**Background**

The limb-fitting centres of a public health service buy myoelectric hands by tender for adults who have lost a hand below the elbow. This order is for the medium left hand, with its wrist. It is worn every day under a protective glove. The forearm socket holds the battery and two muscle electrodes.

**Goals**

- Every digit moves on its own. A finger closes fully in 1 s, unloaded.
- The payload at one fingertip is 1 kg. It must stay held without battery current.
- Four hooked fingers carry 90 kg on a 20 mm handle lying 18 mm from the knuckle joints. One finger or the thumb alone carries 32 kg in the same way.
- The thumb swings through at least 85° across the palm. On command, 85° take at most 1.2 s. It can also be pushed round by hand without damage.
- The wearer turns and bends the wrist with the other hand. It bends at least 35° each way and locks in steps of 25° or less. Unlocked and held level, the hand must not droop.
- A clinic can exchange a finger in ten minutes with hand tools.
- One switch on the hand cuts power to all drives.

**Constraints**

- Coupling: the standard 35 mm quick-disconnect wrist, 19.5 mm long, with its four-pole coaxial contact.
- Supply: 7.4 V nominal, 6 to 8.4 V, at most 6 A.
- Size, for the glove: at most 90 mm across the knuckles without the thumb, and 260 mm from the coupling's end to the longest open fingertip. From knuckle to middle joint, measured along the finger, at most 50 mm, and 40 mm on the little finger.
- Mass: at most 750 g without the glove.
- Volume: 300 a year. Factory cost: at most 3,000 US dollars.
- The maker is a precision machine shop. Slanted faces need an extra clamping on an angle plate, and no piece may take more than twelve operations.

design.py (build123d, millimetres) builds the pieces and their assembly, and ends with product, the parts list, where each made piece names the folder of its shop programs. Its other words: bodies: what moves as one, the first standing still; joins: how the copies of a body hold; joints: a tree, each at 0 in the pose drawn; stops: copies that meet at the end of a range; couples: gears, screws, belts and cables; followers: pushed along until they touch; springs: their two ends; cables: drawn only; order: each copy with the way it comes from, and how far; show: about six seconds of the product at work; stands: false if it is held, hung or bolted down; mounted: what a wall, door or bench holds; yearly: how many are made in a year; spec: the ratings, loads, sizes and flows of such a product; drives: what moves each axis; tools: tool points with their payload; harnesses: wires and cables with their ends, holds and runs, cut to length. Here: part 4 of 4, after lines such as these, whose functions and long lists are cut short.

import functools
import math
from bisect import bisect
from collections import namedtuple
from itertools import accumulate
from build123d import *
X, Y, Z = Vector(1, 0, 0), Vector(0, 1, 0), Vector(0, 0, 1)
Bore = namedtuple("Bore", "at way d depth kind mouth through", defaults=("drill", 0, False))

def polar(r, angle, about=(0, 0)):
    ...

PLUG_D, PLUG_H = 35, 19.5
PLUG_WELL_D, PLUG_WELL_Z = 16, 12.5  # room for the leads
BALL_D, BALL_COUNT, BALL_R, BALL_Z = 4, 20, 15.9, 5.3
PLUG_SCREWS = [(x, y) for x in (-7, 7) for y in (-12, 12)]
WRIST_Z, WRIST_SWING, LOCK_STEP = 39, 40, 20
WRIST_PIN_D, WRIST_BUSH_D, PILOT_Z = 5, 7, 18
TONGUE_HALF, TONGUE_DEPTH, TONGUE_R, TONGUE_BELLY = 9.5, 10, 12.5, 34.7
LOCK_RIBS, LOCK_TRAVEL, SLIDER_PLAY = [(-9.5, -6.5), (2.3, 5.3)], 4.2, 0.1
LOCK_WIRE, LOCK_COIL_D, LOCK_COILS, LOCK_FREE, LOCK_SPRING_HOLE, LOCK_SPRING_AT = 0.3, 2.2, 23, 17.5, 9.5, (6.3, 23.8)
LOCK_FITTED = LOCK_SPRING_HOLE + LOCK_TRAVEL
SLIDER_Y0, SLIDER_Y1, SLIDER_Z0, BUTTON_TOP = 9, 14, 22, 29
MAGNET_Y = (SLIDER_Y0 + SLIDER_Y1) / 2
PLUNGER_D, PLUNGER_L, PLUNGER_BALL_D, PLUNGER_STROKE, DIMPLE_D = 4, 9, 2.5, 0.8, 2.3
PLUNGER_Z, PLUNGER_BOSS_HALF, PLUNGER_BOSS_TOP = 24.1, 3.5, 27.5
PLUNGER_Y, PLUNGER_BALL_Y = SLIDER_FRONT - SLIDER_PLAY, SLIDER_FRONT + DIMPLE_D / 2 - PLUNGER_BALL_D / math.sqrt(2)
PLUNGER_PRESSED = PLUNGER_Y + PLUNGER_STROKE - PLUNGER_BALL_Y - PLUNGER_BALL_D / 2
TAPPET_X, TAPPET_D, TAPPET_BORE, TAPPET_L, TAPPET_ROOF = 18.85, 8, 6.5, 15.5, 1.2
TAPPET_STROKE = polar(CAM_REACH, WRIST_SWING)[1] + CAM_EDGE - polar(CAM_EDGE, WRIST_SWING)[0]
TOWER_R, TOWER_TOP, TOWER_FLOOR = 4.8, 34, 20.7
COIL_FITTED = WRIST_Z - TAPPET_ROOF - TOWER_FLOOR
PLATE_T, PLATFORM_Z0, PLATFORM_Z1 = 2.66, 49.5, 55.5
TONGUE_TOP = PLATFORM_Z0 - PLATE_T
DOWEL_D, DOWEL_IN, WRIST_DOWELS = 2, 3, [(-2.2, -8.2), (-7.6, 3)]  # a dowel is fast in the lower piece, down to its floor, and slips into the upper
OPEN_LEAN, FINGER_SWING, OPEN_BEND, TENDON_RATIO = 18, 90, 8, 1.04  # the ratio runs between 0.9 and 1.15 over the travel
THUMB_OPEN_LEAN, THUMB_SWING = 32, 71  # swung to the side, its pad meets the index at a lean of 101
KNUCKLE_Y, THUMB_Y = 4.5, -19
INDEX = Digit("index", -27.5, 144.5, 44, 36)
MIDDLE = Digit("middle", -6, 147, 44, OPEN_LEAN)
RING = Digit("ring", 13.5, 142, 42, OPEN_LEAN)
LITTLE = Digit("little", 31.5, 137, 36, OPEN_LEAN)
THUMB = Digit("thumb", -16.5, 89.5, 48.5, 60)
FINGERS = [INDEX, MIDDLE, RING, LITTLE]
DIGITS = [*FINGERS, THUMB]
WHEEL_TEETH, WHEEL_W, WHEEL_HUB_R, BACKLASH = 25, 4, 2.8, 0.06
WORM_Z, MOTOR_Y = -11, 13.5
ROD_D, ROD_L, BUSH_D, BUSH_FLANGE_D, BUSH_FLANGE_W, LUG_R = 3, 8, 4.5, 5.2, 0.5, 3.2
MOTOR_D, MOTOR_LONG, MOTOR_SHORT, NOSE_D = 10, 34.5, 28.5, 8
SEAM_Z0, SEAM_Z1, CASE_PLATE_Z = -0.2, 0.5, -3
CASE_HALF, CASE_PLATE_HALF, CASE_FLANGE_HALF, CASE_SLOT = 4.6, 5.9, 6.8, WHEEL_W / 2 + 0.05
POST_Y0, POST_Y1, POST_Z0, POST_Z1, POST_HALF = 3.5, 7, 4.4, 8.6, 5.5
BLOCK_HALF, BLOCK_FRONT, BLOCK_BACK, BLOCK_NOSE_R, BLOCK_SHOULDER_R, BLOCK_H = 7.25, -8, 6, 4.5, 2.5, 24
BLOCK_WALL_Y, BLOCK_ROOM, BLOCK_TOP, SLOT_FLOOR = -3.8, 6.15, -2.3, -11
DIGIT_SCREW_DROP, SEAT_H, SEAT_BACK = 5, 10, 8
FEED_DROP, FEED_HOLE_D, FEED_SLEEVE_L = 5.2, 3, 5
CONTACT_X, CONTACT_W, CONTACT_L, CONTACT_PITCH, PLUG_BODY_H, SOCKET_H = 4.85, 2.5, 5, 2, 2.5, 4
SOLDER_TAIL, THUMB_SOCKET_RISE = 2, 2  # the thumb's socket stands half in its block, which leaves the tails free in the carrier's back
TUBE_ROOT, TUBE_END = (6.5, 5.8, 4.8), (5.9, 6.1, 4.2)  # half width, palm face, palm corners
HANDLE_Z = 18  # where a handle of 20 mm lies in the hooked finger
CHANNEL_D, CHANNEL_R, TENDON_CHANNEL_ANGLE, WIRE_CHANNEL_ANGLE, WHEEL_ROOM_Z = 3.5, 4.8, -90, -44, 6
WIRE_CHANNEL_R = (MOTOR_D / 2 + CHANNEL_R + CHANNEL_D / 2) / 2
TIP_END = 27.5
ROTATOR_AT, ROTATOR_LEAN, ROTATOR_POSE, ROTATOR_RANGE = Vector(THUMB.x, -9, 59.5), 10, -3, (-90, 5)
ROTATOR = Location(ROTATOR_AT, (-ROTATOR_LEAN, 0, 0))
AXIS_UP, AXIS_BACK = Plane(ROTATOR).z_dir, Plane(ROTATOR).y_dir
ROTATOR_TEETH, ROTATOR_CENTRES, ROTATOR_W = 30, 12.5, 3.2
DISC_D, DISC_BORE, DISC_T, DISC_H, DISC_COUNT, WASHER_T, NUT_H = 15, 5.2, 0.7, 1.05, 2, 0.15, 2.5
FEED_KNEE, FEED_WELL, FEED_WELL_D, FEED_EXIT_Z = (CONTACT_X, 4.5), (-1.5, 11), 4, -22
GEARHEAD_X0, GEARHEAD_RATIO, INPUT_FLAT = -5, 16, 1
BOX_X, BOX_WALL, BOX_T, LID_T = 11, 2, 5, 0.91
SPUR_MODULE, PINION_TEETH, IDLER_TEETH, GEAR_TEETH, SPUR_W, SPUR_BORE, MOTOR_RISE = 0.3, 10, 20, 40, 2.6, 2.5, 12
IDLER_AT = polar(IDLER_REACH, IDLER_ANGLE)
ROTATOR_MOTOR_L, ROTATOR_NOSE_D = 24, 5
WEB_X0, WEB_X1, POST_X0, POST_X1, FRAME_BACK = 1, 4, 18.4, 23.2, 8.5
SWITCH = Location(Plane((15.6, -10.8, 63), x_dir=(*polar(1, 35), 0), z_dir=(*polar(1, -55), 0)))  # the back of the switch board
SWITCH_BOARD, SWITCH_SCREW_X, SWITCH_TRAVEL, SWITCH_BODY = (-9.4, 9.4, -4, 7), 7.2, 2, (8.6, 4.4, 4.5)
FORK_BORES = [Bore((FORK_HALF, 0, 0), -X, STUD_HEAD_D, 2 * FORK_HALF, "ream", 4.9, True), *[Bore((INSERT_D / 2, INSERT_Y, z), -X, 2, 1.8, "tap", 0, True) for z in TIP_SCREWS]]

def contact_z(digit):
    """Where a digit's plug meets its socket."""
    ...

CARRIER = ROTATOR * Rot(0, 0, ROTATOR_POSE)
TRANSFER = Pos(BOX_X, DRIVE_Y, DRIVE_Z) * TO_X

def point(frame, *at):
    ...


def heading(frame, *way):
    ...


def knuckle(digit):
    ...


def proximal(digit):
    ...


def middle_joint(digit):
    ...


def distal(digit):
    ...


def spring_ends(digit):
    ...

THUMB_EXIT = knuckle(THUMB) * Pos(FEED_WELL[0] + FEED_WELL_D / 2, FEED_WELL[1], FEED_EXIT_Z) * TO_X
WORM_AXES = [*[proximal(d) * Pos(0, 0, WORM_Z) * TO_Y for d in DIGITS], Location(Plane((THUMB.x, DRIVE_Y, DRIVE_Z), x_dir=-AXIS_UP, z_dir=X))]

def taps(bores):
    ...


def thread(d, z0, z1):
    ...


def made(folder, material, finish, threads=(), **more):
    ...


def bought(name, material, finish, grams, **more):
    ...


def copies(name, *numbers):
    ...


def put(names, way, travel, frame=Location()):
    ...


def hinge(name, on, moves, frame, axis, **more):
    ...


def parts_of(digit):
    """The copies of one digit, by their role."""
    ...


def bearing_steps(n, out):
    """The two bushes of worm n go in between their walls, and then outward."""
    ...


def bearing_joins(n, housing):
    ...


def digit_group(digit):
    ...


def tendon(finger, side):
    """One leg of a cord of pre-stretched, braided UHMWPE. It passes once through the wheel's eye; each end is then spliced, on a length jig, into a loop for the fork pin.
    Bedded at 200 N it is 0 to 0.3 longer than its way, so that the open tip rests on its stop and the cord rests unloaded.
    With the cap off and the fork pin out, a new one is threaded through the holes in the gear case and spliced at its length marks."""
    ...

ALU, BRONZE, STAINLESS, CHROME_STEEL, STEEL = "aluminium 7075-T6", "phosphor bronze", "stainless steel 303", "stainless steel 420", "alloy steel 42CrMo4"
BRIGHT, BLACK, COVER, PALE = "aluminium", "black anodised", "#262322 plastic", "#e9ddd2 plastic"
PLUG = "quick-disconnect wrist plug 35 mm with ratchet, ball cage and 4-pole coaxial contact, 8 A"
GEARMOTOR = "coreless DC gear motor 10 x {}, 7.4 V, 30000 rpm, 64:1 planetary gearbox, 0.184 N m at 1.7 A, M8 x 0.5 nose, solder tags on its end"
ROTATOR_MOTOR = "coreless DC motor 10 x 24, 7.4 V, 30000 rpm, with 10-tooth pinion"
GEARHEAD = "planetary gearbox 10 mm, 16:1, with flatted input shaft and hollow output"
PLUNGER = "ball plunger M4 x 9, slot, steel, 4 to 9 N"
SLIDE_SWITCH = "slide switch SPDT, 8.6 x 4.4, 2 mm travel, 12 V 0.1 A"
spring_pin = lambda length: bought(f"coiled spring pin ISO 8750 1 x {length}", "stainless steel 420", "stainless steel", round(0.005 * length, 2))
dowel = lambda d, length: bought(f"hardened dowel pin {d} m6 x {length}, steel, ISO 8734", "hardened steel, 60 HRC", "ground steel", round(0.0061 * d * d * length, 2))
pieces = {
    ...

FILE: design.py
    "Tip fork": made("tip_fork", ALU, BLACK, taps(FORK_BORES)), "Thumb fork": made("thumb_fork", ALU, BLACK, taps(FORK_BORES)), "Fork pin": made("fork_pin", CHROME_STEEL, "ground steel"),
    "Return spring": made("return_spring", "stainless spring steel 301", "stainless steel"), "Index spring": made("index_spring", "stainless spring steel 301", "stainless steel"),
    "Fingertip": made("fingertip", "PA6-GF30", COVER), "Index fingertip": made("fingertip", "PA6-GF30", PALE),
    "Little fingertip": made("little_fingertip", "PA6-GF30", COVER), "Thumb tip": made("thumb_tip", "PA6-GF30", COVER),
    "Pad": made("pad", "rubber NBR", "black rubber"), "Index pad": made("pad", "rubber NBR", PALE),
    "Little pad": made("little_pad", "rubber NBR", "black rubber"), "Thumb pad": made("thumb_pad", "rubber NBR", "black rubber"),
    "Back cover": made("back_cover", "PA12", COVER), "Palm cover": made("palm_cover", "PA12", COVER),
    "Main board": made("main_board", "FR4", "green plastic"), "Switch board": made("switch_board", "FR4", "green plastic"), "Sensor board": made("sensor_board", "FR4", "green plastic"),
    "Plug ring": bought(PLUG, "steel", "#34302e paint", 22), "Plug ball": bought(PLUG, "steel", "chrome", 0.26),
    "Plug core": bought(PLUG, "steel", "#34302e paint", 42, threads=taps([Bore((x, y, PLUG_H), -Z, 2.5, 4.6, "tap") for x, y in PLUG_SCREWS])),
    "Gearmotor": bought(GEARMOTOR.format(MOTOR_LONG), "steel", "steel", 17, threads=thread(NOSE_D, 0, CASE_PLATE_Z - SEAM_Z1)),
    "Gearmotor shaft": bought(GEARMOTOR.format(MOTOR_LONG), "steel", "steel", 0.4),
    "Short gearmotor": bought(GEARMOTOR.format(MOTOR_SHORT), "steel", "steel", 14, threads=thread(NOSE_D, 0, CASE_PLATE_Z - SEAM_Z1)),
    "Short gearmotor shaft": bought(GEARMOTOR.format(MOTOR_SHORT), "steel", "steel", 0.4),
    "Rotator motor": bought(ROTATOR_MOTOR, "steel", "steel", 10.5, threads=thread(ROTATOR_NOSE_D, 0, BOX_WALL)), "Rotator pinion": bought(ROTATOR_MOTOR, "steel", "steel", 0.2),
    "Gearhead case": bought(GEARHEAD, "steel", "steel", 6, threads=thread(NOSE_D, 0, BOX_WALL)),
    "Gearhead input": bought(GEARHEAD, "steel", "steel", 0.3), "Gearhead output": bought(GEARHEAD, "steel", "steel", 1.1),
    "Wrist bush": bought("wrapped composite bush 5 x 7 x 5", "mild steel strip with sintered bronze and PTFE lining", "steel", 0.71),
    "Rotator bush": bought("sintered bronze bush 5 x 9 x 4", "sintered bronze SINT-A50, oil-soaked", "bronze", 1.16),
    "Plunger body": bought(PLUNGER, "mild steel", "blackened steel", 0.67, threads=thread(PLUNGER_D, -PLUNGER_L, 0)), "Plunger ball": bought(PLUNGER, "hardened steel", "hardened steel", 0.064),
    "Ring magnet": bought("ring magnet 12 x 6 x 2, magnetised across, neodymium", "neodymium magnet", "nickel", 1.27),
    "Cable sleeve": bought("silicone cable sleeve 3.2 x 5 x 4", "silicone", "black rubber", 0.05), "Feed sleeve": bought("silicone cable sleeve 2.2 x 3 x 5", "silicone", "black rubber", 0.02),
    "Thumb sleeve": bought("silicone cable sleeve 1.6 x 3 x 5", "silicone", "black rubber", 0.03),
    "Clutch washer": bought("shim ring 5 x 10 x 0.15, steel, DIN 988", "spring steel", "steel", 0.07),
    "Disc spring": bought("disc spring 15 x 5.2 x 0.7, 1.25 high", "spring steel 51CrV4", "blackened steel", 0.83, flexible=True),
    "Knuckle rod": dowel(ROD_D, ROD_L), "Dowel": dowel(DOWEL_D, 6), "Wrist dowel": dowel(DOWEL_D, 8), "Idler pin": dowel(SPUR_BORE, BOX_T),
    "Insert pin": spring_pin(6), "Roller pin": spring_pin(8), "Anchor pin": spring_pin(10),
    "Cross pin": bought("slotted spring pin 1.5 x 8 to ISO 8752", "spring steel", "blackened steel", 0.07),
    "Digit plug": bought("pin connector, 2-pole, 2 mm pitch, 3 A, with flying leads", "PBT-GF30", "black plastic", 0.08),
    "Digit socket": bought("socket connector, 2-pole, 2 mm pitch, 3 A, with solder tails", "PBT-GF30", "black plastic", 0.12),
    "Switch body": bought(SLIDE_SWITCH, "zinc steel", "blackened steel", 0.37), "Switch lever": bought(SLIDE_SWITCH, "pom", "dark grey plastic", 0.04),
    "Housing screw": bought("button head socket screw M2 x 5, A2", "stainless steel 304", "stainless steel", 0.18, threads=thread(2, 0, -5)),
    "Thumb fork screw": bought("button head socket screw M2 x 5, class 10.9", STEEL, "blackened steel", 0.18, threads=thread(2, 0, -5)),
    "Tip screw": bought("countersunk socket screw M2 x 3, head 3.8, A2", "stainless steel 304", "stainless steel", 0.09, threads=thread(2, -0.9, -3)),
    "Wheel screw": bought("socket cap screw M1.6 x 10, class 12.9", STEEL, "blackened steel", 0.2, threads=thread(1.6, 0, -10)),
    **{name: {"bought": size} for name, size in {
        "Magnet": "MAGNET 3x1.5", "Clutch nut": "ISO4035 M5x0.5", "Plug screw": "ISO10642 M2.5x6 10.9", "Tongue screw": "ISO10642 M2.5x6 10.9", "Shell screw": "ISO10642 M2.5x10",
        "Frame screw": "ISO10642 M4x12 10.9", "Post screw": "ISO4762 M3x8 12.9", "Bar screw": "ISO4762 M4x12 12.9", "Flange screw": "ISO4762 M3x8 12.9",
        "Platform screw": "ISO4762 M2.5x6 12.9", "Box screw": "ISO4762 M2x6", "Thumb screw": "ISO10642 M3x8 10.9",
        "Lid screw": "ISO7045 M1.6x3", "Sensor screw": "ISO7045 M1.6x3", "Switch screw": "ISO7045 M1.6x3", "Board screw": "ISO7045 M2x5", "Shroud screw": "TAPPING 1.7x6"}.items()},
    **{name: {"bought": size, "finish": "stainless steel"} for name, size in {
        "Digit screw": "ISO7380 M3x10", "Palm screw": "ISO7380 M3x8", "Cover screw": "ISO7380 M2.5x14", "Short cover screw": "ISO7380 M2.5x5"}.items()},
}

CLUTCH = ["Rotator wheel-1", *copies("Disc spring", *range(1, DISC_COUNT + 1)), "Clutch washer-1", "Clutch nut-1"]
bodies = {
    "socket side": ["Plug ring-1", *copies("Plug ball", *range(1, BALL_COUNT + 1))],
    "wrist": ["Plug core-1", "Wrist base-1", "Wrist shell-1", *copies("Centring spring", 1, 2), "Plunger body-1", "Cable sleeve-1", *copies("Plug screw", 1, 2, 3, 4), *copies("Shell screw", 1, 2),
              *copies("Wrist bush", 1, 2), *copies("Magnet", 1, 2)],
    "lock": ["Lock slider-1", "Magnet-3", "Lock spring-1"], "detent ball": ["Plunger ball-1"], "tappet 1": ["Tappet-1"], "tappet 2": ["Tappet-2"],
    "palm": ["Wrist tongue-1", *copies("Cam pin", 1, 2), *copies("Cross pin", 1, 2), *copies("Wrist dowel", 1, 2), *copies("Dowel", 1, 2, 3, 4),
             "Wrist plate-1", *copies("Tongue screw", 1, 2, 3, 4), "Platform-1", *copies("Platform screw", 1, 2, 3, 4),
             "Rotator bush-1", "Worm bush-6", "Neck bush-6", "Top pivot-1", "Transfer box-1", "Transfer lid-1", *copies("Lid screw", 1, 2), *copies("Box screw", 1, 2), "Gearhead case-1",
             "Idler pin-1", "Rotator motor-1", "Shroud-1", *copies("Shroud screw", 1, 2), "Palm frame-1", "Frame screw-1", *copies("Post screw", 1, 2), "Knuckle bar-1", "Bar screw-1", "Flange screw-1",
             *copies("Digit screw", 1, 2, 3, 4), *copies("Feed sleeve", 1, 2, 3, 4), "Main board-1", *copies("Board screw", 1, 2), "Sensor board-1", *copies("Sensor screw", 1, 2), "Switch board-1", "Switch body-1",
             *copies("Switch screw", 1, 2), "Back cover-1", *copies("Cover screw", 1, 2), "Short cover screw-1", "Palm cover-1", "Palm screw-1"],
    "switch lever": ["Switch lever-1"],
    # The rotator wheel is held to the carrier by the clutch's friction only, and slips when the thumb is pushed round
    "carrier": ["Thumb carrier-1", "Spigot-1", *CLUTCH, "Cross pin-3", "Ring magnet-1", "Pivot bush-11", "Thumb screw-1", "Thumb sleeve-1"],
    "rotator worm": ["Worm-6", "Worm shaft-6", "Gearhead output-1"],
    "transfer gear": ["Transfer gear-1", "Gearhead input-1"], "idler": ["Idler-1"], "rotator rotor": ["Rotator pinion-1"],
}
# Every metal thread, with the motor noses and the clutch nut, takes medium thread locker. Bought bushes, sleeves, dowels and spring pins
# are sold oversize for their holes, and are drawn at their fitted size
joins = [*[[m, "Wrist base-1", "glue"] for m in copies("Magnet", 1, 2)], ["Magnet-3", "Lock slider-1", "glue"], ["Ring magnet-1", "Thumb carrier-1", "glue"],
         *[[b, "Wrist base-1", "press"] for b in copies("Wrist bush", 1, 2)], *[[f"Cross pin-{n}", piece, "press"] for n in (1, 2) for piece in ("Wrist tongue-1", f"Cam pin-{n}")],
         *[[d, "Wrist tongue-1", "glue"] for d in copies("Wrist dowel", 1, 2)], *[[d, "Platform-1", "press"] for d in copies("Dowel", 1, 2)], *[[d, "Palm frame-1", "press"] for d in copies("Dowel", 3, 4)],
         ["Cable sleeve-1", "Wrist base-1", "press"], ["Thumb sleeve-1", "Thumb carrier-1", "press"], *[[s, "Knuckle bar-1", "press"] for s in copies("Feed sleeve", 1, 2, 3, 4)],
         ["Rotator bush-1", "Platform-1", "press"], ["Top pivot-1", "Palm frame-1", "press"], ["Pivot bush-11", "Thumb carrier-1", "press"], ["Cross pin-3", "Thumb carrier-1", "press"],
         ["Cross pin-3", "Spigot-1", "press"], ["Idler pin-1", "Transfer box-1", "press"], ["Transfer gear-1", "Gearhead input-1", "glue"], ["Switch body-1", "Switch board-1", "solder"],
         *bearing_joins(6, "Platform-1")]
joints = [
    hinge("wrist rotation", "socket side", "wrist", Pos(0, 0, BALL_Z), Z, holds_by=["Plug ring-1", "Plug core-1"]),
    {"name": "wrist lock", "type": "slide", "on": "wrist", "moves": "lock", "at": [0, MAGNET_Y, SLIDER_Z0], "axis": [1, 0, 0], "range": [0, LOCK_TRAVEL], "holds_by": ["Plunger ball-1", "Lock slider-1"]},
    {"name": "detent ball", "type": "slide", "on": "wrist", "moves": "detent ball", "at": [0, PLUNGER_BALL_Y, PLUNGER_Z], "axis": [0, -1, 0],
     "range": [-PLUNGER_PRESSED, PLUNGER_STROKE - PLUNGER_PRESSED]},
    *[{"name": f"tappet {n}", "type": "slide", "on": "wrist", "moves": f"tappet {n}", "at": [s * TAPPET_X, 0, TOWER_TOP], "axis": [0, 0, 1], "range": [-TAPPET_STROKE - 0.1, 0]} for n, s in ((1, -1), (2, 1))],
    hinge("wrist flexion", "wrist", "palm", Pos(0, 0, WRIST_Z), X, range=[-WRIST_SWING, WRIST_SWING], after={"wrist lock": LOCK_TRAVEL}, holds_by=["Lock slider-1", "Wrist tongue-1"]),
    {"name": "power switch", "type": "slide", "on": "palm", "moves": "switch lever", "at": point(SWITCH, 0, 0, 5), "axis": heading(SWITCH, 1, 0, 0), "range": [-SWITCH_TRAVEL, 0],
     "holds_by": ["Switch body-1", "Switch lever-1"]},
    hinge("thumb rotation", "palm", "carrier", ROTATOR, Z, range=[a - ROTATOR_POSE for a in ROTATOR_RANGE]),
    hinge("rotator worm", "palm", "rotator worm", WORM_AXES[-1], Z), hinge("transfer gear", "palm", "transfer gear", TRANSFER, Z),
    hinge("idler", "palm", "idler", TRANSFER * Pos(*IDLER_AT, BOX_WALL), Z), hinge("rotator rotor", "palm", "rotator rotor", TRANSFER * Pos(0, MOTOR_RISE, 0), Z),
]
couples = [{"follows": "rotator worm", "drive": "thumb rotation", "ratio": ROTATOR_TEETH, "between": ["Worm-6", "Rotator wheel-1"]},
           {"follows": "transfer gear", "drive": "rotator worm", "ratio": GEARHEAD_RATIO, "between": ["Gearhead input-1", "Gearhead output-1"], "unit": True},
           {"follows": "idler", "drive": "transfer gear", "ratio": -GEAR_TEETH / IDLER_TEETH, "between": ["Idler-1", "Transfer gear-1"]},
           {"follows": "rotator rotor", "drive": "idler", "ratio": -IDLER_TEETH / PINION_TEETH, "between": ["Rotator pinion-1", "Idler-1"]}]
followers = [{"joint": "detent ball", "between": ["Plunger ball-1", "Lock slider-1"], "toward": -1},
             *[{"joint": f"tappet {n}", "between": [f"Tappet-{n}", f"Cam pin-{n}"], "toward": 1} for n in (1, 2)]]
# Worms, their bushes, the mitre gears, cams and tappets are packed with synthetic PTFE grease, for a friction of 0.1 at most.
# The worm's mesh then passes 0.44 of the work, and 0.30 with the thrust face and both journals counted.
# Digits: 2.36 mN m/A x (1.7 - 0.03) A x 64 x 25 x 0.73 x 0.92 x 0.30 = 1.27 N m at the current limit, 0.43 at 0.6 A; 30000 rpm / 1600 = 112 deg/s unloaded.
# Rotator: 1920:1 gives 0.55 N m at 0.6 A, and 0.69 at its limit of 0.74 A. Its greased clutch is set to slip at 0.9 N m, which guards the wheel's teeth.
drives = [{"joint": "thumb rotation", "by": ["Rotator motor-1", "Rotator pinion-1"], "rated": 0.5, "peak": 0.69, "speed": 94}]
springs = [{"copy": f"Centring spring-{n}", "from": ["wrist", [s * TAPPET_X, 0, TOWER_FLOOR]], "to": [f"tappet {n}", [s * TAPPET_X, 0, TOWER_FLOOR + COIL_FITTED]]} for n, s in ((1, -1), (2, 1))]
springs.append({"copy": "Lock spring-1", "from": ["wrist", [TONGUE_HALF, *LOCK_SPRING_AT]], "to": ["lock", [TONGUE_HALF - LOCK_FITTED, *LOCK_SPRING_AT]]})
stops = [*[{"joint": "wrist lock", "at": at, "between": ["Lock slider-1", "Wrist base-1"]} for at in (0, LOCK_TRAVEL)],
         *[{"joint": "wrist flexion", "at": at, "between": ["Wrist plate-1", "Wrist shell-1"]} for at in (-WRIST_SWING, WRIST_SWING)],
         *[{"joint": "power switch", "at": at, "between": ["Switch lever-1", "Switch body-1"]} for at in (-SWITCH_TRAVEL, 0)],
         *[{"joint": "thumb rotation", "at": at - ROTATOR_POSE, "between": [piece, "Palm frame-1"]} for at, piece in zip(ROTATOR_RANGE, ("Thumb block-1", "Thumb carrier-1"))]]

for number, digit in enumerate(DIGITS, 1):
    p, name, link = parts_of(digit), digit.name, proximal(digit)
    base, near, far = "carrier" if digit is THUMB else "palm", f"{name} proximal", f"{name} distal"
    opened, swing = (THUMB_OPEN_LEAN - digit.lean, THUMB_SWING) if digit is THUMB else (OPEN_LEAN - digit.lean, FINGER_SWING)
    end = [p.fork, p.tip, p.pad, *p.tip_screws]
    bodies[base] += [p.block, p.sector, p.wheel_screw, p.rod, p.plug, p.socket]
    bodies[near] = [p.housing, p.case, p.cap, p.motor, *p.bushes, *p.bearings, *p.screws, *p.studs]
    bodies[f"{name} worm"] = [p.worm, p.shaft, p.mitres[0]]
    bodies[f"{name} motor shaft"] = [p.output, p.mitres[1]]
    joins += [[p.rod, p.sector, "press"], [p.plug, p.block, "glue"], [p.socket, "Thumb carrier-1" if digit is THUMB else "Knuckle bar-1", "glue"],
              *[[b, p.case, "press"] for b in p.bushes], *bearing_joins(number, p.case), [p.mitres[0], p.shaft, "glue"], [p.mitres[1], p.output, "glue"], [p.cap, p.case, "snap"],
              *[[s, p.housing, "press"] for s in p.studs], [p.pad, p.tip, "overmould"]]
    joints += [hinge(name, base, near, link, X, range=[opened, opened + swing]), hinge(f"{name} worm", near, f"{name} worm", WORM_AXES[number - 1], Z),
               hinge(f"{name} motor shaft", near, f"{name} motor shaft", link * Pos(0, MOTOR_Y, 0), Z)]
    couples += [{"follows": f"{name} worm", "drive": name, "ratio": WHEEL_TEETH, "between": [p.worm, p.sector]},
                {"follows": f"{name} motor shaft", "drive": f"{name} worm", "ratio": 1, "between": p.mitres[::-1]}]
    drives.append({"joint": name, "by": [p.motor, p.output], "rated": 0.43, "peak": 1.27, "speed": 112})
    if digit is THUMB:
        bodies[near] += [*end, *copies("Thumb fork screw", 1, 2, 3, 4)]
        continue
    bodies[near] += [p.roller, p.roller_pin, p.anchor_pin]  # the roller turns freely on its pin
    bodies[far] = [*end, p.fork_pin, p.insert_pin, p.spring]
    joins += [[p.roller_pin, p.housing, "press"], [p.anchor_pin, p.housing, "press"], [p.insert_pin, p.fork, "press"], [p.fork_pin, p.fork, "press"]]
    joints.append(hinge(f"{name} middle joint", near, far, middle_joint(digit), X, range=[TENDON_RATIO * opened, TENDON_RATIO * (opened + swing)]))
    couples.append({"follows": f"{name} middle joint", "drive": name, "ratio": TENDON_RATIO, "cable": True})
    stops.append({"joint": f"{name} middle joint", "at": TENDON_RATIO * opened, "between": [p.fork, p.housing]})
    springs.append({"copy": p.spring, "from": [near, list(spring_ends(digit)[0])], "to": [far, list(spring_ends(digit)[1])]})

order = [
    {"put": ["Plug core-1", *bodies["socket side"]]}, put("Wrist base-1", Z, 10), put(copies("Plug screw", 1, 2, 3, 4), Z, 30), put(copies("Magnet", 1, 2), Z, 26),
    put("Wrist bush-1", -X, 16), put("Wrist bush-2", X, 16), put("Cable sleeve-1", Z, 26),
    {"group": "lock", "steps": [{"put": ["Lock slider-1"]}, put("Magnet-3", -Z, 5), put("Lock spring-1", X, 14)]}, put("@lock", Z, 26),
    put(["Plunger body-1", "Plunger ball-1"], -Y, 14), put(copies("Centring spring", 1, 2), Z, 26), put(copies("Tappet", 1, 2), Z, 22),
    {"group": "tongue", "steps": [{"put": ["Wrist tongue-1"]}, put(copies("Wrist dowel", 1, 2), Z, 6)]}, put("@tongue", Z, 22),
    *[{**put(f"Cam pin-{n}", X * s, 24), "aside": {f"Tappet-{n}": [0, 0, -WRIST_PIN_D / 2 - 0.1]}} for n, s in ((1, -1), (2, 1))],  # a fork holds the tappet down
    put(copies("Cross pin", 1, 2), Z, 18),
    put("Wrist shell-1", Z, 30), put(copies("Shell screw", 1, 2), -Z, 32), put("Wrist plate-1", Z, 10), put(copies("Tongue screw", 1, 2, 3, 4), Z, 10),
    {"group": "chassis", "steps": [
        {"put": ["Platform-1"]}, put(copies("Dowel", 1, 2), Z, 6), put("Rotator bush-1", AXIS_UP, 14), *bearing_steps(6, Z),
        {"group": "clutch", "steps": [{"put": ["Spigot-1"]}, *[put(name, AXIS_UP, 14) for name in CLUTCH]]},
        put("@clutch", AXIS_UP, 14), {"put": ["Worm-6"], "path": [[0, 1.5, 0], list(AXIS_UP * 20)]},
        {"group": "transfer", "steps": [{"put": ["Transfer box-1"]}, put("Idler pin-1", X, 8), put(["Gearhead case-1", "Gearhead input-1", "Gearhead output-1"], -X, 8),
                                        put(["Rotator motor-1", "Rotator pinion-1"], -X, 28), put("Transfer gear-1", X, 6), put("Idler-1", X, 6), put("Transfer lid-1", X, 4),
                                        put(copies("Lid screw", 1, 2), X, 6)]},
        put("Shroud-1", AXIS_UP, 22), put(copies("Shroud screw", 1, 2), -Z, 12), put("@transfer", Z, 25), put(copies("Box screw", 1, 2), Z, 26), put("Worm shaft-6", -X, 26),
        {"group": "carrier", "steps": [{"put": ["Thumb carrier-1"]}, put(["Pivot bush-11", "Ring magnet-1"], AXIS_UP, 6), put("Thumb sleeve-1", Z, 8, THUMB_EXIT),
                                       put("Digit socket-5", Z, 22, knuckle(THUMB))]},
        put("@carrier", AXIS_UP, 16), put("Cross pin-3", -X, 20, CARRIER),
        {"group": "frame", "steps": [{"put": ["Palm frame-1"]}, put(copies("Dowel", 3, 4), Z, 6), put("Sensor board-1", -AXIS_UP, 55), put(copies("Sensor screw", 1, 2), -AXIS_UP, 55)]},
        put("@frame", Z, 52), put(["Frame screw-1", *copies("Post screw", 1, 2)], -Z, 14), put("Top pivot-1", AXIS_UP, 14)]},
    put("@chassis", Z, 10), put(copies("Platform screw", 1, 2, 3, 4), Z, 70),
    put("Knuckle bar-1", Z, 10), put(["Bar screw-1", "Flange screw-1"], Z, 22), put(copies("Feed sleeve", 1, 2, 3, 4), Y, 8), put(copies("Digit socket", 1, 2, 3, 4), Z, 16),
    digit_group(THUMB), put("@thumb", Z, 36, knuckle(THUMB)), put("Thumb screw-1", -Z, 26, knuckle(THUMB)),
    put("Main board-1", Y, 14), put(copies("Board screw", 1, 2), Y, 18),
    {"group": "switch", "steps": [{"put": ["Switch board-1"]}, put(["Switch body-1", "Switch lever-1"], Z, 5, SWITCH)]}, put("@switch", Z, 16, SWITCH), put(copies("Switch screw", 1, 2), Z, 16, SWITCH),
    *[step for f in FINGERS for step in (digit_group(f), put(f"@{f.name}", Z, 120))], put(copies("Digit screw", 1, 2, 3, 4), -Y, 14),
    put("Back cover-1", Y, 36), put([*copies("Cover screw", 1, 2), "Short cover screw-1"], Y, 22), put("Palm cover-1", Z, 40, SWITCH), put("Palm screw-1", -Y, 16),
]

# Rails: VBAT, 7.4 V (6 to 8.4), 6 A at most, from the pack in the forearm socket by the plug's coaxial contact and the Wrist harness to J1; VM, the same behind a
#   6.3 A fuse and the supply transistor; +3V3, 30 mA, from the main board's regulator.
# Motors: 0.6 A running. Stalled, a digit is held to 1.7 A by its bridge and the rotator to 0.74 A, and is switched off 0.3 s later; while three stall
#   the processor pauses the rest, which keeps the sum under 6 A.
#   U2: index and middle (J2); U3: ring and little (J3); U4: thumb (J4) and rotator (J5). Their 2 A contacts and AWG28 bear the stall current, and a bridge
#   shuts off if its output is shorted; the fuse guards the AWG20 supply and the board.
#   Each digit has a feed from the board to its socket, and leads from its plug past the knuckle. The worms lock themselves, so there are no brakes.
# Sensors: two muscle electrodes in the forearm socket (Wrist harness, J1); shunts and accelerometer on the board; a three-axis Hall sensor (Thumb sensor, J6) that reads
#   the carrier's angle to about a degree from the ring magnet, after the clutch, so that it is also right when the thumb has been pushed round.
# Stop: the slide switch (Power switch, J7) lets go of the supply transistor's gate, which cuts VM to all drives.
MOTOR_WIRE, FINE_WIRE, KNUCKLE_LEAD, PLUG_LEAD, RELIEF_Z = "AWG28 flex", "AWG30 flex", 22, 8.3, -13


def on_board(ref, **more):
    return {"board": "Main board-1", "ref": ref, "keyed": "each lead is cut to reach its own socket, and is labelled", **more}


def leads(on, frame, at, out, row, by="lead", pitch=0.8):
    return {"on": on, "by": by, "at": point(frame, *at), "out": heading(frame, *out), "row": heading(frame, *row), "pitch": pitch}


def motor_pair(name, a, b, first=0):
    return [[f"{name.upper()}_{pole}", f"{a}.{first + pin}", f"{b}.{pin}", f"{MOTOR_WIRE} {colour}", 0.6] for pole, pin, colour in (("A", 1, "red"), ("B", 2, "black"))]


def digit_leads(digit):
    """The plug's own leads: they cross the knuckle's axis and run up beside the motor, to whose tags they are soldered before the housing goes on."""
    p, link, base = parts_of(digit), proximal(digit), knuckle(digit)
    x, y = polar(WIRE_CHANNEL_R, WIRE_CHANNEL_ANGLE, (0, MOTOR_Y))
    end = SEAM_Z1 + (MOTOR_SHORT if digit is LITTLE else MOTOR_LONG)
    gap = (CASE_HALF + BLOCK_ROOM) / 2 - 0.05
    holds = {"dab": {"by": "glue", "on": p.case, "at": point(link, gap, 5.6, 2.4), "along": heading(link, 0, -2, -1)}}
    pivot, foot = point(base, gap, 0, -2), point(base, gap, 0.5, RELIEF_Z)
    if digit is THUMB:  # its cheeks cover the place for a relief; the plug's glue pots the leads
        crossing = [KNUCKLE_LEAD + PLUG_LEAD + 0.7 - THUMB_SOCKET_RISE, pivot, foot]
    else:
        holds["relief"] = {"by": "glue", "on": p.block, "at": foot, "along": heading(base, 0, 0, -1)}
        crossing = [KNUCKLE_LEAD, pivot, "relief", PLUG_LEAD]
    return {"name": f"{digit.name.capitalize()} motor leads", "after": p.wheel_screw,
            "ends": {"motor": leads(p.motor, link, (x, y, end), -Z, (*polar(1, WIRE_CHANNEL_ANGLE + 90), 0), "solder"),
                     "plug": leads(p.plug, base, (CONTACT_X, 0, contact_z(digit) + PLUG_BODY_H), Z, Y)},
            "holds": holds, "runs": [["motor", end - 1, point(link, x, y, POST_Z1), "dab", *crossing, "plug"]], "wires": motor_pair(digit.name, "motor", "plug")}


def socket_tails(digit):
    """Its joints are coated with silicone."""
    return leads(parts_of(digit).socket, knuckle(digit), (CONTACT_X, CONTACT_PITCH / 2 + 0.25, contact_z(digit) - FEED_DROP), Y, Z, "solder")


def finger_feeds(ref, *branches):
    """One plug serves two seats; a branch is the finger, its length and its way. Its wires are drawn up through the seat, soldered, and pushed down with the socket."""
    ends = {f.name: socket_tails(f) for f, *_ in branches}
    return {"name": f"{' and '.join(ends).capitalize()} feeds", "after": "Board screw-1", "ends": {"board": on_board(ref), **ends},
            "runs": [[f.name, length, point(knuckle(f), CONTACT_X, SEAT_BACK - 1, -BLOCK_H - FEED_DROP), *way, "board"] for f, length, *way in branches],
            "wires": [wire for k, name in enumerate(ends) for wire in motor_pair(name, "board", name, 2 * k)]}

harnesses = [
    # The plug's own leads stand up through the wrist while it is built, and each piece goes on over them
    {"name": "Wrist", "after": "Cross pin-1",
     "ends": {"contact": {**leads("Plug core-1", Location(), (0, 0, PLUG_WELL_Z), Z, Y), "amps": 8, "pins": {str(k + 1): [*polar(1.3, 90 * k), PLUG_WELL_Z] for k in range(4)}},
              "board": {"board": "Main board-1", "ref": "J1", "fitted_in_place": True, "after": "Board screw-1"}},
     "holds": {"base": {"by": "Cable sleeve-1", "at": [0, 0, PLUG_H], "along": [0, 0, 1]}},
     "runs": [["contact", 7, "base"], {"via": ["base", 49, [0, 0, WRIST_Z - 4], [0, 4, TONGUE_TOP - 1.5], [0.7, 9, PLATFORM_Z0], [1.5, 13, 53.6], "board"], "cover": "sleeve"}],
     "wires": [["EMG_OPEN", "contact.1", "board.1", "AWG26 flex white", 0.001], ["EMG_CLOSE", "contact.2", "board.2", "AWG26 flex grey", 0.001],
               ["GND", "contact.3", "board.3", "AWG20 flex black", 6], ["VBAT", "contact.4", "board.4", "AWG20 flex red", 6]]},
    *[digit_leads(d) for d in DIGITS],
    finger_feeds("J2", (INDEX, 33, [-20, 16.5, 109.5], [-13, 16.5, 110], [-8, 15.5, 110]), (MIDDLE, 23, [-2.5, 16, 114])),
    finger_feeds("J3", (RING, 20.5, [16, 16.5, 111.5]), (LITTLE, 51, [33.5, 16, 110.5], [26, 17.5, 114.7], [15, 17.5, 113.5])),
    {"name": "Thumb feed", "after": "Board screw-1",
     "ends": {"socket": socket_tails(THUMB), "board": on_board("J4")},
     "holds": {"crank": {"by": "Thumb sleeve-1", "at": point(THUMB_EXIT, 0, 0, FEED_SLEEVE_L / 2), "along": heading(THUMB_EXIT, *Z)}},
     "runs": [["socket", 19, *[point(knuckle(THUMB), *at, contact_z(THUMB) - FEED_DROP) for at in (FEED_KNEE, FEED_WELL)], "crank", 36, [-27, 7, 78], [-24, 15, 80], "board"]],
     "wires": motor_pair("thumb", "board", "socket")},
    {"name": "Rotator motor leads", "after": "Board screw-1",
     "ends": {"motor": leads("Rotator motor-1", TRANSFER, (2.5, MOTOR_RISE, -ROTATOR_MOTOR_L), -Z, Y), "board": on_board("J5")},
     "runs": [["motor", 20, [-21, 10, 69.2], "board"]], "wires": motor_pair("rotator", "board", "motor")},
    {"name": "Thumb sensor", "after": "Board screw-1",
     "ends": {"sensor": {"board": "Sensor board-1", "ref": "J1", "out": list(AXIS_UP)}, "board": on_board("J6")},
     "runs": [["sensor", 29, [-22, 13.5, 107], [-23, 16.5, 101], [-18, 14, 91.2], "board"]],
     "wires": [[net, f"sensor.{k}", f"board.{k}", f"{FINE_WIRE} {colour}", 0.01] for k, (net, colour) in enumerate((("+3V3", "red"), ("ANGLE_SCL", "white"), ("ANGLE_SDA", "grey"), ("GND", "black")), 1)]},
    {"name": "Power switch", "after": "Switch screw-1",
     "ends": {"switch": {"board": "Switch board-1", "ref": "J1", "out": heading(SWITCH, 0, 0, -1), "after": "Switch body-1"}, "board": on_board("J7")},
     "runs": [["switch", 57, [14, -5, 76], [10, 5, 90], [7, 9.8, 102], [5, 11.5, 106.8], "board"]],
     "wires": [["GATE", "switch.1", "board.1", f"{FINE_WIRE} white", 0.001], ["GND", "switch.2", "board.2", f"{FINE_WIRE} black", 0.001]]},
]


def grip(closed, thumb, rotation, seconds):
    move = {f.name: OPEN_LEAN - f.lean + angle for f, angle in zip(FINGERS, closed)}
    return {"move": {**move, "thumb": THUMB_OPEN_LEAN - THUMB.lean + thumb, "thumb rotation": rotation - ROTATOR_POSE}, "seconds": seconds}


product = {
    "name": "Myoelectric prosthetic hand, medium, left, with flexion wrist",
    "yearly": 300,  # of this size and side
    "pieces": pieces, "bodies": bodies, "joins": joins, "joints": joints, "couples": couples, "followers": followers, "drives": drives, "springs": springs,
    "stops": stops,
    "cables": [tendon(f, side) for f in FINGERS for side in (-1, 1)],
    "harnesses": harnesses,
    "order": order,
    "tools": [{"on": "Pad-1", "at": point(distal(MIDDLE), 0, -6, TIP_END + 11.5), "payload_kg": 1}],
    "show": [grip((0, 0, 0, 0), 0, -90, 1), grip((30, 60, 75, 88), 0, -72, 0.9), grip((30, 60, 75, 88), 68, -72, 0.7), grip((0, 0, 0, 0), 0, -72, 0.9),
             grip((0, 0, 0, 0), 0, -10, 0.7), grip((39, 40, 88, 88), 32, -10, 0.9),
             {"move": {"wrist lock": LOCK_TRAVEL}, "seconds": 0.2}, {"move": {"wrist flexion": WRIST_SWING, "wrist rotation": 60}, "seconds": 0.8},
             {"move": {"wrist flexion": 0, "wrist rotation": 0}, "seconds": 0.8}, {"move": {"wrist lock": 0}, "seconds": 0.2},
             grip([f.lean - OPEN_LEAN for f in FINGERS], THUMB.lean - THUMB_OPEN_LEAN, ROTATOR_POSE, 0.9)],
    "stands": False, "mounted": ["Plug ring-1"],
    "spec": {"grams": 628, "volts": 7.4,
             "loads": [{"on": "Knuckle bar-1", "newtons": 883, "way": [0, 0, 1], "at": [WEB_X1, KNUCKLE_Y, MIDDLE.z - BLOCK_H - DIGIT_SCREW_DROP]},
                       {"on": "Motor housing-2", "newtons": 314, "way": heading(proximal(MIDDLE), 0, 1, 0), "at": point(proximal(MIDDLE), 0, TUBE_ROOT[1], HANDLE_Z)},
                       {"on": "Thumb housing-1", "newtons": 314, "way": heading(proximal(THUMB), 0, 1, 0), "at": point(proximal(THUMB), 0, TUBE_ROOT[1], HANDLE_Z)}]},
}
